**Product**

A straight 50 ohm BNC crimp plug for RG58-type coaxial cable.

**Who needs it and why**

Cable makers and installers fit it to radio, video and test leads. Users connect and release it by hand, often on crowded panels.

**Goals and targets**

- Locks with about a quarter turn and stays locked until turned back; 0.3 N m at most either way
- The coupling holds an axial pull of 445 N
- VSWR 1.3 at most up to 1 GHz; usable to 4 GHz; withstands 500 V AC
- 500 matings, at -55 to +85 °C
- Keeps dust and spray out of the mated face; no ingress rating
- At most 16 mm across and 35 mm long, installed on the cable

**Must fit the cable and tools**

- Core 0.9 mm, dielectric 2.95 mm, jacket about 5 mm
- Installers' hexagon dies: 1.72 mm for a 2.14 mm centre-contact barrel, 5.41 mm over the braid

**Must fit the jack (IEC 61169-8)**

Depths run back from the reference plane, where the plug's outer contact meets the jack's floor.

- Jack shell: 8.10 to 8.15 mm inside, 9.60 to 9.70 outside, rim at 8.31 to 8.51
- Two opposite studs: 2.0 mm thick, 11.0 across their tips, front flanks at 3.03 to 3.33
- Plug's centre contact: 1.32 to 1.37 mm, tip at 0.35 or deeper
- Plug's insulator: face at 0.15 or deeper; cavity at least 4.83 mm across, floor at 5.33 or deeper
- Plug's bore over the shell: 9.78 to 9.91 mm

**Volume and cost**

- 500,000 a year
- A cheap, widely copied product: price decides most orders

**Maker**

A connector firm with lathes, mills, presses and assembly benches. It has regular suppliers of plating, heat treatment, wire, strip, tube and bar goods, castings, and plastic and rubber mouldings.

# The design

**What the jack leaves open**

The standard fixes the mating faces. I choose what pulls the plug home, what holds the pieces together and how the cable is gripped.

The jack's studs vary by 0.3 mm in depth, so a rigid lock would be loose on one jack and jam on another. The lock needs a spring that keeps the outer contact on the reference plane. A hard pull must not depend on that spring's strength: at 445 N it should lie flat and pass the load on.

Length is less tight. The jack's rim reaches about 9.7 mm into the plug and the crimp takes 12.7 mm, which leaves some 12 mm of the 35 for the lock and for holding the centre pin.

**A body with a turning sleeve**

One brass body forms the outer contact, a flange and the crimp tail. A sleeve turns round it and carries two bayonet slots. The sleeve's inner step rests on the flange's front. Springs behind the flange push against a washer held in the sleeve's rear.

A separate outer contact in a springier alloy would tolerate more bending, but it adds a piece and a joint in the signal's return path. The fingers bend by only 0.10 mm at most, so I keep them in the body's brass.

**Ramp, crest and detent**

Each slot climbs at 10.5° to a crest 3.75 mm behind the reference plane, then falls about 0.3 mm into a detent. Against stud flanks at 3.03 to 3.33 mm, the sleeve is drawn forward by about 0.4 to 0.7 mm at the crest and 0.1 to 0.4 mm when locked.

A detent 0.5 mm deep would hold more firmly, but on the deepest studs it would leave no draw. Raising the crest to make up for it would need more than the 0.9 mm of spring travel.

**Two springs instead of one**

A bowed spring washer suits the low annular space between the 8.3 mm barrel and the 12 mm chamber. Each is 0.35 mm thick and has 0.45 mm of travel as fitted. One alone would lie flat before the worst crest, so I use two in series. A flat washer between them stops them nesting and lets them go in either way up and at any angle.

The pair is estimated at 25 N/mm. Preloaded by 0.4 mm, it gives 10 N at rest and about 17 N on a nominal jack. The rate climbs as the springs near flat, to an estimated 55 N at the worst crest. Flattened from a free bow of 27.5 mm radius, the strain is 0.35 / (2 × 27.5) = 0.64 %, about 1,310 MPa. Spring steel at 50 HRC yields at about 1,550 MPa.

**Holding the sleeve on**

The sleeve has slots, notches and 60 grip ribs. At this volume, die-cast zinc gives them without milling each one from brass bar.

The usual rolled rear lip does not suit zinc. Folding a 0.6 mm wall over a 0.3 mm inside radius stretches its outside by 0.6 / (0.6 + 0.6) = 50 %, and die-cast zinc bears about 10 %. So the lip is cast solid, 0.6 mm thick, with a groove turned ahead of it. A split washer of hard stainless strip snaps in and catches 0.29 mm a side.

**The 445 N path**

| Place | Working | Stress |
|---|---|---|
| Studs on the slots | 445 / (2 × 2.0 × 0.575) | 193 MPa |
| Sleeve's two lands between the slots, in tension | 445 / (2 × 5.4 × 0.675) | 61 MPa |
| Sleeve's lip in shear | 445 / (π × 12.7 × 0.6) | 19 MPa |
| Split washer, dished | 445 × 0.55 / 2π / (1 × 0.6² / 6) | 650 MPa |
| Body's flange, bent at its root | 445 × 1.55 / (π × 8.3 × 0.75² / 6) | 280 MPa |

The zinc yields at about 210 MPa, the strip at about 1,300 and half-hard brass at about 310. The stud contact and the flange have little in hand; at the widest bore, 9.91 mm, the contact reaches 204 MPa. The studs also pull beside the lands, not in line with them, so bending adds to the 61 MPa there. If the lands alone bore the 4.3 mm offset, they would see about 350 MPa, beyond yield. The front ring takes a share, which has to be worked out before release.

**Fingers that grip the jack**

Six fingers, cut by slits 0.4 mm wide and 7.2 long, end in beads 8.28 mm across. In a bore of 8.10 to 8.15 each bends in by up to 0.10 mm with the bead's tolerance. At its inner edges that gives 3 × 97,000 × 0.43 × 0.10 / 6.55² = 290 MPa, close to yield. The 7.35 mm finger bore stays clear of the 7.1 mm insulator.

**Insulator and pin**

Polypropylene could be moulded cheaply but is brittle at -55 °C. PTFE keeps its toughness, so the insulator is turned from PTFE rod. It presses into a 7.0 mm bore, and a barb drops into a recess.

With a 2.14 mm barrel, solid PTFE in that bore gives 60 / √2.08 × ln(7 / 2.14) = 49 ohms. The air gap round the barrel raises this to about 52.

The installer crimps the pin to the core and pushes it in from the tail. Its 2.4 mm bulge snaps through a 1.95 mm throat, and a rear collar stops it. The extra diameters disturb the impedance locally; I accept that for a pin that snaps in without tool or glue.

**Crimp and seal**

The tail is 4.3 mm outside, 3.2 inside and 9 long. It takes the dielectric inside and the braid outside, over a diamond knurl. A soft copper ferrule, 6.5 by 5.5 mm and 12.7 long, also covers 3.7 mm of jacket.

A silicone ring 1.5 mm thick sits against the flange. The jack's rim squeezes it by 0.16 to 0.36 mm, or 11 to 24 %.

**How the pieces are made**

- **Sleeve:** die-cast with 1° of draft, then turned on ring, bore and groove, and nickel plated.
- **Body:** turned from free-cutting brass bar, knurled, slit with a saw and nickel plated. Six slits put opposite ones in line for the saw.
- **Pin:** turned from C260 brass, ductile enough to crimp, then drilled and gold plated over nickel.
- **Washers:** both blanked from the same 0.6 mm stainless strip.
- **Springs:** blanked, bowed, hardened, tempered, plated and baked.
- **Gasket:** compression moulded, parted at mid-height, away from the sealing faces.
- **Ferrule:** cut from drawn tube and nickel plated.

Bar, rod, strip and tube are bought as stock. No finished catalogue part is needed.

**Order of assembly**

1. Press the insulator into the body from the front.
2. Push the gasket over the fingers to the flange.
3. Load spring, flat washer and spring from the tail.
4. Slide the sleeve on from the front.
5. Push the split washer in from the tail through a tapered guide until it snaps out.
6. Try the plug on a gauge jack, then bag it with its loose pin and ferrule.

**Check against the brief**

- **Mating sizes: met.** Pin 1.35 mm (1.32 to 1.37), tip 0.6 to 1.0 behind the plane with all play (least 0.35); insulator face at least 0.25 behind (0.15); cavity 5.2 across (4.83), floor at least 5.45 deep (5.33); sleeve bore 9.85 (9.78 to 9.91).
- **Cable and dies: met on size.** Core 0.9 mm in 1.05, dielectric 2.95 in 3.2, jacket 5 in 5.5; barrel 2.14 for the 1.72 die, ferrule 6.5 for the 5.41. The grip on the cable is to be tested.
- **Quarter turn: met,** about 91°. Staying locked is to be tested, above all on the jack that leaves the least draw.
- **Torque: to be tested.** Release is worst: with an estimated 55 N at the highest crest and friction of 0.15, it comes to about 0.22 N m.
- **445 N: to be tested,** for the stud contact, the lands between the slots and the flange above all. If the contact yields, the sleeve needs a stronger alloy; if the lands do, that or a thicker waist; if the flange does, more than its 0.75 mm.
- **VSWR: to be tested.** Estimates are 1.12 at 1 GHz and 1.2 at most up to 4 GHz. The pin's catch runs at about 51 to 66 ohms, and the 1.5 mm at its collar at about 41 and 88.
- **500 V: to be tested.** The shortest air path, from collar to tail, is about 0.7 mm with the pin pushed back against its catch.
- **500 matings and temperature: to be tested,** finger set first. Fingers that set need longer slits.
- **Dust and spray: to be tested.** The gasket seals only the mated face.
- **Size: met.** 14.5 mm across, of 16; 26 mm long, 29.7 with the ferrule against the barrel, of 35.
- **Price: not costed.** It has to be worked out from suppliers' prices at 500,000 a year.

Two other weak spots remain. The least locked draw, 0.13 mm, is hardly more than the expected 0.11 mm scatter in the plug's own lengths, hence the gauge jack; if plugs fail on it, the slots must be held closer than 0.08 mm or the detent made shallower. And PTFE recovers only partly after the bulge passes, so the pin is held lightly until the crimped cable backs it. Its hold is to be measured, and the throat's 0.25 mm lip thickened if the pin slips back.

design.py (build123d, millimetres) builds the pieces and their assembly, and ends with product, the parts list, where each made piece names the folder of its shop programs. Its other words: bodies: what moves as one, the first standing still; joins: how the copies of a body hold; joints: a tree, each at 0 in the pose drawn; after: joints that move first; flexible: thin and springy; stops: copies that meet at the end of a range; springs: their two ends; order: each copy with the way it comes from, and how far; show: about six seconds of the product at work; beside: lies by the product; yearly: how many are made in a year; spec: the ratings, loads, sizes and flows of such a product; tolerances: datums, sizes and fits that matter, by piece.

FILE: design.py
"""Straight 50 ohm BNC crimp plug for RG58 and 195-series cable."""
from math import pi, radians, tan

from build123d import *


# Each piece has its axis on z, its front at z = 0 and the cable toward +z.
LENGTH = 26
PLANE = 1.2  # the reference plane, at the finger tips, behind the sleeve's front
NOSE_R, EDGE = 0.2, 0.2  # root radius of turned shoulders, edge break

# Bayonet sleeve, die-cast
SLEEVE_L, RIM = 15, 0.15
DRAFT = 1  # on ribs, slots, notches and the waist's flanks
BORE_D = 9.85  # IEC 61169-8: 9.78 to 9.91, over the jack's shell
MOUTH_D, MOUTH_L = 11.7, 0.5
RING_D, RING_L = 13.6, 2.1
WAIST_D, WAIST_R = 11.2, 0.3
BAND_D, GRIP_AT = 13.9, 8.3
GRIP_D, RIBS_FROM, RIBS_TO = 14.5, 9.25, 13.4
RIBS, RIB_DEPTH, RIB_ANGLE = 60, 0.2, 110
RIB_CHAMFER = (GRIP_D - BAND_D) / 2
NOTCH_W, NOTCH_SPAN, NOTCH_L = 2.5, 12, 6.9  # IEC 61169-8: passes two studs of 2 mm, 11 across their tips
NOTCH_ANGLE = 30  # from x; the slots open along y
SLOT_FROM, SLOT_TO, SLOT_W, SLOT_R, SLOT_FLOOR = -8.5, 4, 2.8, 1.4, 2.6
RAMP_ANGLE, CREST_X, CREST_AT, CREST_R = 10.5, 1.6, 4.95, 0.3  # crest and detent lie within 0.08, from the step
DETENT_ANGLE, DETENT_R = 22, 1.3
SHOULDER_AT, GASKET_ROOM_D, CHAMBER_D = 9.1, 10.8, 12
GROOVE_D, GROOVE_W = 12.7, 0.7  # takes the rear washer
LIP_T, LIP_R = 0.6, 0.4  # the solid rim behind the groove
LIP_AT = SLEEVE_L - LIP_T

# Gasket: 30 Shore A; the jack's rim, 8.31 to 8.51 behind the plane, squeezes it by 11 to 24 % with 2 to 6 N
GASKET_AT, GASKET_BORE, GASKET_W, GASKET_T = 9.35, 7.8, 1.2, 1.5
STEP_AT = GASKET_AT + GASKET_T  # where the sleeve rests on the body's flange

# Two springs in series, the front washer between them, so that they work either way up and at any angle:
# 25 N/mm together, 10 N at rest, 17 N locked; pressed flat they are strained by 0.64 %
SPRINGS, SPRING_D, SPRING_T = 2, 11.9, 0.35
RISE, FREE_RISE = 0.45, 0.65  # of one spring, as fitted and free
WASHER_BORE, FRONT_WASHER_T = 8.5, 0.6
REAR_WASHER_D = GROOVE_D + 0.1  # free; it presses on the groove's floor
REAR_WASHER_W, REAR_WASHER_T, SPLIT_W, SPLIT_R = 1, 0.6, 2.7, 0.3
TRAVEL = SPRINGS * RISE
BOW_R = (SPRING_D ** 2 / 4 + RISE ** 2) / (2 * RISE)
SPRING_H = RISE + SPRING_T
REAR_WASHER_AT = LIP_AT - REAR_WASHER_T
REAR_SPRING_AT = REAR_WASHER_AT - SPRING_H
FRONT_WASHER_AT = REAR_SPRING_AT - FRONT_WASHER_T
FRONT_SPRING_AT = FRONT_WASHER_AT - SPRING_H

# Body, from the reference plane
BODY_L = LENGTH - PLANE
BEAD_D, BEAD_L, BEAD_RUN = 8.28, 1.3, 0.5  # IEC 61169-8: springs into the jack's bore of 8.10 to 8.15
FINGERS, FINGER_D, FINGER_BORE, SLIT_W, SLIT_L = 6, 8, 7.35, 0.4, 7.2
FINGER_L, TAPER_L = 8.5, 0.5  # the insulator is pressed in only behind its throat
FLANGE_D, BARREL_D = 11.8, 8.3
FLANGE_FROM, FLANGE_TO = STEP_AT - PLANE, FRONT_SPRING_AT - PLANE
SOCKET_D, SOCKET_L = 7, 14  # 50 ohm round the pin's shank in PTFE
RECESS_D, RECESS_W = 7.4, 1.5  # takes the insulator's barb
TAIL_D, TAIL_L = 4.3, 9
TAIL_BORE = 3.2  # RG58: takes the dielectric of 2.95
KNURL_TEETH, KNURL_ROWS, KNURL_ROW, KNURL_DEPTH = 16, 9, 0.7, 0.12
KNURL_CREST, KNURL_FOOT = 0.5, 0.85  # a tooth's share of the pitch
KNURL_PITCH, KNURL_L = pi * TAIL_D / KNURL_TEETH, (KNURL_ROWS + 1) * KNURL_ROW
KNURL_AT = BODY_L - TAPER_L - KNURL_L

# Insulator
INSULATOR_SET, BARB_PLAY = 0.35, 0.1  # IEC 61169-8: 0.15 at least behind the plane, also when it lies on its barb
INSULATOR_D, INSULATOR_L = SOCKET_D + 0.1, SOCKET_L - INSULATOR_SET
CAVITY_D, CAVITY_L = 5.2, 5.2  # IEC 61169-8: 4.83 across and 5.33 behind the plane at least
BARB_D, BARB_L, BARB_LAND, LEAD_D = 7.3, RECESS_W - BARB_PLAY, 0.3, 6.6
THROAT_D, THROAT_L = 1.95, 0.25  # a thin lip that snaps into the pin's neck at about 17 N
PIN_BORE = 2.55  # clears the pin's bulge, also when the press fit has closed it by 0.09
CATCH_D, CATCH_L, POCKET_D, POCKET_L = 2.9, 2.25, 3.1, 1.5  # for the pin's bulge and collar
DRILL_POINT, SINK = 118, 0.2  # SINK: lead-in at the mouth of a hole

# Centre pin
PIN_SET = 0.7  # IEC 61169-8: 0.35 at least behind the plane
PIN_D, SHANK_D = 1.35, 2.14  # IEC 61169-8
TIP_D, TIP_L = 0.35, 1.3
RAMP_AT = INSULATOR_SET + CAVITY_L - PIN_SET
LATCH_PLAY = 0.3  # the bulge passes the throat by this much
BULGE_D, BULGE_LAND, BULGE_TO = 2.4, 0.2, RAMP_AT + CATCH_L - LATCH_PLAY
NECK_D, NECK_L, GUIDE_L = 1.9, 0.9, 0.6  # behind the neck a land as thick as the bulge centres the pin
GUIDE_TO = BULGE_TO + NECK_L + GUIDE_L
COLLAR_D, COLLAR_T, COLLAR_AT = 2.9, 0.5, SOCKET_L - POCKET_L - PIN_SET
PIN_L = COLLAR_AT + COLLAR_T
CORE_D, CORE_L = 1.05, 4  # RG58: takes the core of 0.9
SIGHT_D, SIGHT_AT = 0.7, PIN_L - CORE_L + 0.5

# Ferrule: annealed; it comes loose with the plug and is crimped over braid and tail
FERRULE_D, FERRULE_WALL, FERRULE_L = 6.5, 0.5, 12.7  # RG58: for the 5.41 hexagon die

AXIS_Z, SLEEVE_TURN, BODY_TURN = GRIP_D / 2, 10, 36
SPLIT_TURN, FERRULE_X = 90, 24


def slope(degrees):
    return tan(radians(degrees))


def outline(*corners):
    """Draws a polygon in the open sketch; a corner's third number is its radius."""
    Polygon(*[corner[:2] for corner in corners], align=None)
    for x, y, radius in (corner for corner in corners if len(corner) == 3):
        fillet(vertices().sort_by_distance((x, y, 0))[0], radius)


def tube(outer, bore, length):
    with BuildPart() as part:
        with BuildSketch():
            Circle(outer / 2)
            Circle(bore / 2, mode=Mode.SUBTRACT)
        extrude(amount=length)
    return part.part


def bayonet_slot():
    """A ramp that draws the sleeve onto the jack, a crest, and a detent for the stud."""
    start, end = (CREST_AT + (x - CREST_X) * slope(RAMP_ANGLE) for x in (SLOT_FROM, SLOT_TO))
    detent = CREST_AT - (SLOT_TO - CREST_X) * slope(DETENT_ANGLE)
    with BuildSketch() as slot:
        outline((SLOT_FROM, start), (CREST_X, CREST_AT, CREST_R), (SLOT_TO, detent, DETENT_R),
                (SLOT_TO, end + SLOT_W, SLOT_R), (SLOT_FROM, start + SLOT_W))
    return slot.sketch


def slot_cores():
    """Two opposite slots, drafted outward."""
    slot, out = bayonet_slot(), WAIST_D / 2 + WAIST_R
    with BuildPart() as slots:
        for side in (0, 180):
            with BuildSketch(Plane.XZ.rotated((0, 0, side)).offset(out)):
                add(slot)
            extrude(amount=SLOT_FLOOR - out, taper=DRAFT)
    return slots.part


def notch_core():
    """Two opposite notches that let the studs in."""
    with BuildPart() as notches:
        with BuildSketch():
            Rectangle(NOTCH_SPAN, NOTCH_W, rotation=NOTCH_ANGLE)
        extrude(amount=NOTCH_L, taper=DRAFT)
    return notches.part


def sleeve_skin(stock=0):
    """The outside, from the front ring to the foot of the ribs."""
    ring, waist, band, lean = RING_D / 2 + stock, WAIST_D / 2, BAND_D / 2, slope(DRAFT)
    return [(ring - RIM, 0), (ring, RIM), (ring, RING_L - (ring - waist) * lean), (waist, RING_L, WAIST_R),
            (waist, GRIP_AT - (band - waist) * lean, WAIST_R), (band - RIM, GRIP_AT), (band, GRIP_AT + RIM),
            (band, RIBS_FROM - RIB_CHAMFER), (GRIP_D / 2, RIBS_FROM)]


def sleeve_bore(stock=0):
    """The bore, from the shoulder to the mouth; its stock is drafted."""
    return [(BORE_D / 2 - 2 * stock, SHOULDER_AT), (BORE_D / 2 - stock, MOUTH_L), (MOUTH_D / 2 - stock, 0)]


def make_sleeve(stock=0):
    """Finished, with the groove; if stock is given, as cast, with stock on ring and bore, and without the groove."""
    band, grip, chamber, room = BAND_D / 2, GRIP_D / 2, CHAMBER_D / 2, GASKET_ROOM_D / 2
    lean = slope(DRAFT)
    lip = chamber + (SLEEVE_L - SINK - STEP_AT) * lean
    slots, notches = slot_cores(), notch_core()
    with BuildPart() as sleeve:
        with BuildSketch(Plane.XZ):
            outline(*sleeve_skin(stock), (grip - (RIBS_TO - RIBS_FROM) * lean, RIBS_TO), (band, RIBS_TO + RIB_CHAMFER),
                    (band, SLEEVE_L, LIP_R), (lip + SINK, SLEEVE_L), (lip, SLEEVE_L - SINK), (chamber, STEP_AT),
                    (room, STEP_AT), (room - (STEP_AT - SHOULDER_AT) * lean, SHOULDER_AT, NOSE_R), *sleeve_bore(stock))
            # groove for the rear washer
            if not stock:
                with Locations((0, LIP_AT - GROOVE_W / 2)):
                    Rectangle(GROOVE_D, GROOVE_W, mode=Mode.SUBTRACT)
        revolve(axis=Axis.Z)
        # grooves between the ribs of the grip
        with BuildPart(mode=Mode.PRIVATE) as groove:
            with BuildSketch(Plane.XY.offset(RIBS_FROM)):
                root, half = grip - RIB_DEPTH, RIB_CHAMFER * slope(RIB_ANGLE / 2)
                outline((root, 0), (root + RIB_CHAMFER, -half), (root + RIB_CHAMFER, half))
            extrude(amount=RIBS_TO + RIB_CHAMFER - RIBS_FROM, dir=(-lean, 0, 1), both=True)
        with PolarLocations(0, RIBS):
            add(groove.part, mode=Mode.SUBTRACT)
        add([slots, notches], mode=Mode.SUBTRACT)
    return sleeve.part


def knurl_tooth():
    with BuildPart() as tooth:
        for depth, share in ((0, KNURL_CREST), (2 * KNURL_DEPTH, KNURL_FOOT)):
            with BuildSketch(Plane.YZ.offset(TAIL_D / 2 - depth)):
                across, along = share * KNURL_PITCH / 2, share * KNURL_ROW
                outline((across, 0), (0, along), (-across, 0), (0, -along))
        loft(ruled=True)
    return tooth.part


def make_body():
    """Outer contact, flange, barrel and crimp tail."""
    tail_at, recess_at, tooth = BODY_L - TAIL_L, SOCKET_L - RECESS_W, knurl_tooth()
    with BuildPart() as body:
        with BuildSketch(Plane.XZ):
            outline((FINGER_BORE / 2, 0), (FINGER_D / 2, 0), (FINGER_D / 2, FLANGE_FROM, NOSE_R), (FLANGE_D / 2, FLANGE_FROM, EDGE),
                    (FLANGE_D / 2, FLANGE_TO, EDGE), (BARREL_D / 2, FLANGE_TO, NOSE_R),
                    (BARREL_D / 2, tail_at, 2 * EDGE), (TAIL_D / 2, tail_at, NOSE_R),
                    (TAIL_D / 2, BODY_L - 2 * EDGE), (TAIL_D / 2 - EDGE, BODY_L), (TAIL_BORE / 2, BODY_L),
                    (TAIL_BORE / 2, SOCKET_L), (RECESS_D / 2, SOCKET_L), (RECESS_D / 2, recess_at),
                    (SOCKET_D / 2, recess_at), (SOCKET_D / 2, FINGER_L + TAPER_L), (FINGER_BORE / 2, FINGER_L))
            with BuildLine():
                land = Line((BEAD_D / 2, BEAD_RUN), (BEAD_D / 2, BEAD_L - BEAD_RUN))
                foot = Line((FINGER_D / 2, 0), (FINGER_D / 2, BEAD_L))
                TangentArc(land @ 0, foot @ 0, tangent=(0, -1))
                TangentArc(land @ 1, foot @ 1, tangent=(0, 1))
            make_face()
        revolve(axis=Axis.Z)
        # slits between the spring fingers
        with BuildSketch():
            with PolarLocations(FINGER_D / 2, FINGERS):
                Rectangle(FINGER_D / 2, SLIT_W)
        extrude(amount=SLIT_L, mode=Mode.SUBTRACT)
        # diamond knurl that bites into the braid
        with BuildSketch(Plane.XY.offset(KNURL_AT)):
            Circle(TAIL_D)
            Circle(TAIL_D / 2 - KNURL_DEPTH, mode=Mode.SUBTRACT)
        extrude(amount=KNURL_L, mode=Mode.SUBTRACT)
        add([Location((0, 0, KNURL_AT + (row + 1) * KNURL_ROW), (0, 0, (i + row / 2) * 360 / KNURL_TEETH)) * tooth
             for row in range(KNURL_ROWS) for i in range(KNURL_TEETH)])
    return body.part


def make_insulator():
    barb_at, catch_to, pocket_at = INSULATOR_L - BARB_L, CAVITY_L + CATCH_L, INSULATOR_L - POCKET_L
    funnel = (PIN_BORE - THROAT_D) / 2 / slope(DRILL_POINT / 2)
    with BuildPart() as insulator:
        with BuildSketch(Plane.XZ):
            outline((CAVITY_D / 2, 0), (INSULATOR_D / 2, 0), (INSULATOR_D / 2, barb_at), (BARB_D / 2, barb_at),
                    (BARB_D / 2, barb_at + BARB_LAND), (LEAD_D / 2, INSULATOR_L),
                    (POCKET_D / 2 + SINK, INSULATOR_L), (POCKET_D / 2, INSULATOR_L - SINK), (POCKET_D / 2, pocket_at),
                    (PIN_BORE / 2, pocket_at), (PIN_BORE / 2, catch_to + THROAT_L + funnel), (THROAT_D / 2, catch_to + THROAT_L),
                    (THROAT_D / 2, catch_to), (CATCH_D / 2, catch_to), (CATCH_D / 2, CAVITY_L), (CAVITY_D / 2, CAVITY_L))
        revolve(axis=Axis.Z)
    return insulator.part


def make_pin():
    core_at, neck_to = PIN_L - CORE_L, BULGE_TO + NECK_L
    with BuildPart() as pin:
        with BuildSketch(Plane.XZ):
            outline((0, 0), (TIP_D / 2, 0, EDGE), (PIN_D / 2, TIP_L), (PIN_D / 2, RAMP_AT, NOSE_R),
                    (NECK_D / 2, RAMP_AT), (BULGE_D / 2, BULGE_TO - BULGE_LAND), (BULGE_D / 2, BULGE_TO),
                    (NECK_D / 2, BULGE_TO), (NECK_D / 2, neck_to), (BULGE_D / 2, neck_to), (BULGE_D / 2, GUIDE_TO),
                    (SHANK_D / 2, GUIDE_TO), (SHANK_D / 2, COLLAR_AT), (COLLAR_D / 2, COLLAR_AT), (COLLAR_D / 2, PIN_L),
                    (CORE_D / 2 + SINK, PIN_L), (CORE_D / 2, PIN_L - SINK), (CORE_D / 2, core_at),
                    (0, core_at - CORE_D / 2 / slope(DRILL_POINT / 2)))
        revolve(axis=Axis.Z)
        # side hole in which the cable's core shows
        with BuildSketch(Plane.YZ):
            with Locations((0, SIGHT_AT)):
                Circle(SIGHT_D / 2)
        extrude(amount=SHANK_D, mode=Mode.SUBTRACT)
    return pin.part


def make_wave_spring():
    """Bowed spring washer, as fitted."""
    rim = tube(SPRING_D, WASHER_BORE, 2 * SPRING_H)
    with BuildPart() as spring:
        with BuildSketch(Plane.XZ):
            with Locations((0, BOW_R)):
                Circle(BOW_R)
                Circle(BOW_R - SPRING_T, mode=Mode.SUBTRACT)
        extrude(amount=SPRING_D, both=True)
        add(rim, mode=Mode.INTERSECT)
    return spring.part


def make_gasket():
    """Both faces are round, so that it gives easily and fits either way."""
    with BuildPart() as gasket:
        with BuildSketch(Plane.XZ):
            with Locations(((GASKET_BORE + GASKET_W) / 2, GASKET_T / 2)):
                SlotOverall(GASKET_T, GASKET_W, rotation=90)
        revolve(axis=Axis.Z)
    return gasket.part


def make_front_washer():
    return tube(SPRING_D, WASHER_BORE, FRONT_WASHER_T)


def make_rear_washer():
    """A split ring: it closes to pass the sleeve's lip and springs out into the groove."""
    with BuildPart() as washer:
        with BuildSketch():
            Circle(REAR_WASHER_D / 2)
            Circle(REAR_WASHER_D / 2 - REAR_WASHER_W, mode=Mode.SUBTRACT)
            Rectangle(REAR_WASHER_D, SPLIT_W, align=(Align.MIN, Align.CENTER), mode=Mode.SUBTRACT)
            fillet(vertices(), SPLIT_R)
        extrude(amount=REAR_WASHER_T)
    return washer.part


def make_ferrule():
    return tube(FERRULE_D, FERRULE_D - 2 * FERRULE_WALL, FERRULE_L)


def on_axis(at, turn=0):
    return Location((0, at, AXIS_Z), (-90, 0, turn))


if __name__ == "__main__":
    wave_spring = make_wave_spring()
    assembly = Compound(children=[
        on_axis(PLANE, BODY_TURN) * make_body(),  # Body-1
        on_axis(PLANE + INSULATOR_SET) * make_insulator(),  # Insulator-1
        on_axis(PLANE + PIN_SET) * make_pin(),  # Centre pin-1
        on_axis(GASKET_AT) * make_gasket(),  # Gasket-1
        on_axis(FRONT_WASHER_AT) * make_front_washer(),  # Front washer-1
        *[on_axis(at) * wave_spring for at in (FRONT_SPRING_AT, REAR_SPRING_AT)],  # Wave spring
        on_axis(REAR_WASHER_AT, SPLIT_TURN) * make_rear_washer(),  # Rear washer-1
        on_axis(0, SLEEVE_TURN) * make_sleeve(),  # Sleeve-1
        Location((FERRULE_X, 0, FERRULE_D / 2), (-90, 0, 0)) * make_ferrule(),  # Ferrule-1
    ])

FRONT, REAR = [0, -1, 0], [0, 1, 0]
# By itself the sleeve turns all round; the studs of a jack give it this turn and draw, and end the turn
FREE, ON_RAMP, ON_CREST, LOCKED = ({"bayonet.turn": turn, "bayonet.slide": draw, "washer": draw / SPRINGS}
                                   for turn, draw in [(0, 0), (38, 0), (78, 0.6), (91, 0.3)])

product = {
    "name": "BNC crimp plug, 50 ohm",
    "yearly": 500000,
    "pieces": {
        "Sleeve": {"folder": "sleeve", "material": "zinc", "finish": "nickel"},
        "Body": {"folder": "body", "material": "brass C360", "finish": "nickel"},
        "Insulator": {"folder": "insulator", "material": "PTFE", "finish": "white plastic"},
        "Centre pin": {"folder": "pin", "material": "brass C260", "finish": "gold"},
        "Gasket": {"folder": "gasket", "material": "silicone", "finish": "black rubber"},
        "Front washer": {"folder": "front_washer", "material": "stainless spring steel 301", "finish": "stainless steel"},
        "Wave spring": {"folder": "wave_spring", "material": "spring steel", "finish": "nickel", "flexible": True},
        "Rear washer": {"folder": "rear_washer", "material": "stainless spring steel 301", "finish": "stainless steel"},
        "Ferrule": {"folder": "ferrule", "material": "copper", "finish": "nickel"},
    },
    "bodies": {"plug": ["Body-1"], "sleeve": ["Sleeve-1", "Rear washer-1"], "washer": ["Front washer-1"]},
    "joins": [
        ["Insulator-1", "Body-1", "press"],  # its barb also catches in the body's recess
        ["Centre pin-1", "Insulator-1", "snap"],
        ["Rear washer-1", "Sleeve-1", "snap"],  # pushed in through a tapered guide, against the springs
    ],
    "joints": [
        {"name": "washer", "type": "slide", "on": "plug", "moves": "washer",
         "at": [0, FRONT_WASHER_AT, AXIS_Z], "axis": FRONT, "range": [0, RISE]},  # it floats between the springs
        {"name": "bayonet", "type": "turn-slide", "on": "plug", "moves": "sleeve",
         "at": [0, STEP_AT, AXIS_Z], "axis": FRONT, "range": [0, TRAVEL], "after": {"washer": RISE}},
    ],
    "stops": [{"joint": "bayonet.slide", "at": 0, "between": ["Sleeve-1", "Body-1"]}],  # forward, the springs stop it when they lie flat
    "springs": [
        {"copy": "Wave spring-1", "from": ["plug", [0, FRONT_SPRING_AT, AXIS_Z]], "to": ["washer", [0, FRONT_WASHER_AT, AXIS_Z]]},
        {"copy": "Wave spring-2", "from": ["washer", [0, REAR_SPRING_AT, AXIS_Z]], "to": ["sleeve", [0, REAR_WASHER_AT, AXIS_Z]]},
    ],
    "order": [
        {"put": ["Body-1"]},
        {"put": ["Insulator-1"], "from": FRONT, "travel": 15},
        {"put": ["Gasket-1"], "from": FRONT, "travel": 12},
        *[{"put": [copy], "from": REAR, "travel": 16} for copy in ("Wave spring-1", "Front washer-1", "Wave spring-2")],
        {"put": ["Sleeve-1"], "from": FRONT, "travel": 18},
        {"put": ["Rear washer-1"], "from": REAR, "travel": 16},
        {"put": ["Centre pin-1"], "from": REAR, "travel": 26},  # the installer crimps it to the cable's core first
        {"put": ["Ferrule-1"], "from": [0, 0, 1], "travel": 10},
    ],
    "show": [{"move": move, "seconds": seconds} for move, seconds in
             [(ON_RAMP, 1), (ON_CREST, 1), (LOCKED, 0.5), (LOCKED, 1), (ON_CREST, 0.5), (ON_RAMP, 1), (FREE, 1)]],
    "beside": ["Ferrule-1"],

    "tolerances": {  # the bands of IEC 61169-8, and the lengths that set the springs' load and the insulator's face
        "Sleeve": {"datums": [[0, (GASKET_ROOM_D + FLANGE_D) / 4, STEP_AT], [0, BORE_D / 2, RING_L]],
                   "features": [{"at": [0, BORE_D / 2, RING_L], "size": [-0.07, 0.06]},
                                {"at": [0, (CHAMBER_D + GROOVE_D) / 4, LIP_AT], "place": 0.05},
                                {"at": [0, GROOVE_D / 2, LIP_AT - GROOVE_W / 2], "size": [0, 0.05]}]},
        "Body": {"datums": [[0, (GASKET_ROOM_D + FLANGE_D) / 4, FLANGE_FROM], [0, FINGER_D / 2, FINGER_L]],
                 "features": [{"at": [0, BEAD_D / 2, BEAD_L / 2], "size": [-0.02, 0.02]},  # ring-gauged after plating
                              {"at": [0, FINGER_D / 2, FINGER_L], "size": [-0.03, 0.03]},
                              {"at": [0, (FINGER_D + FINGER_BORE) / 4, 0], "place": 0.03},
                              {"at": [0, (FLANGE_D + BARREL_D) / 4, FLANGE_TO], "place": 0.03},
                              {"at": [0, (SOCKET_D + TAIL_BORE) / 4, SOCKET_L], "place": 0.04}]},
        "Centre pin": {"features": [{"at": [PIN_D / 2, 0, 2 * TIP_L], "size": [-0.03, 0.02]}]},
    },
    "spec": {"grams": 8,  # the plug with its pin; the loose ferrule adds 1 g
             "celsius": [-55, 85],
             "loads": [{"on": "Sleeve-1", "newtons": 445, "way": FRONT}]},  # with the body held
}
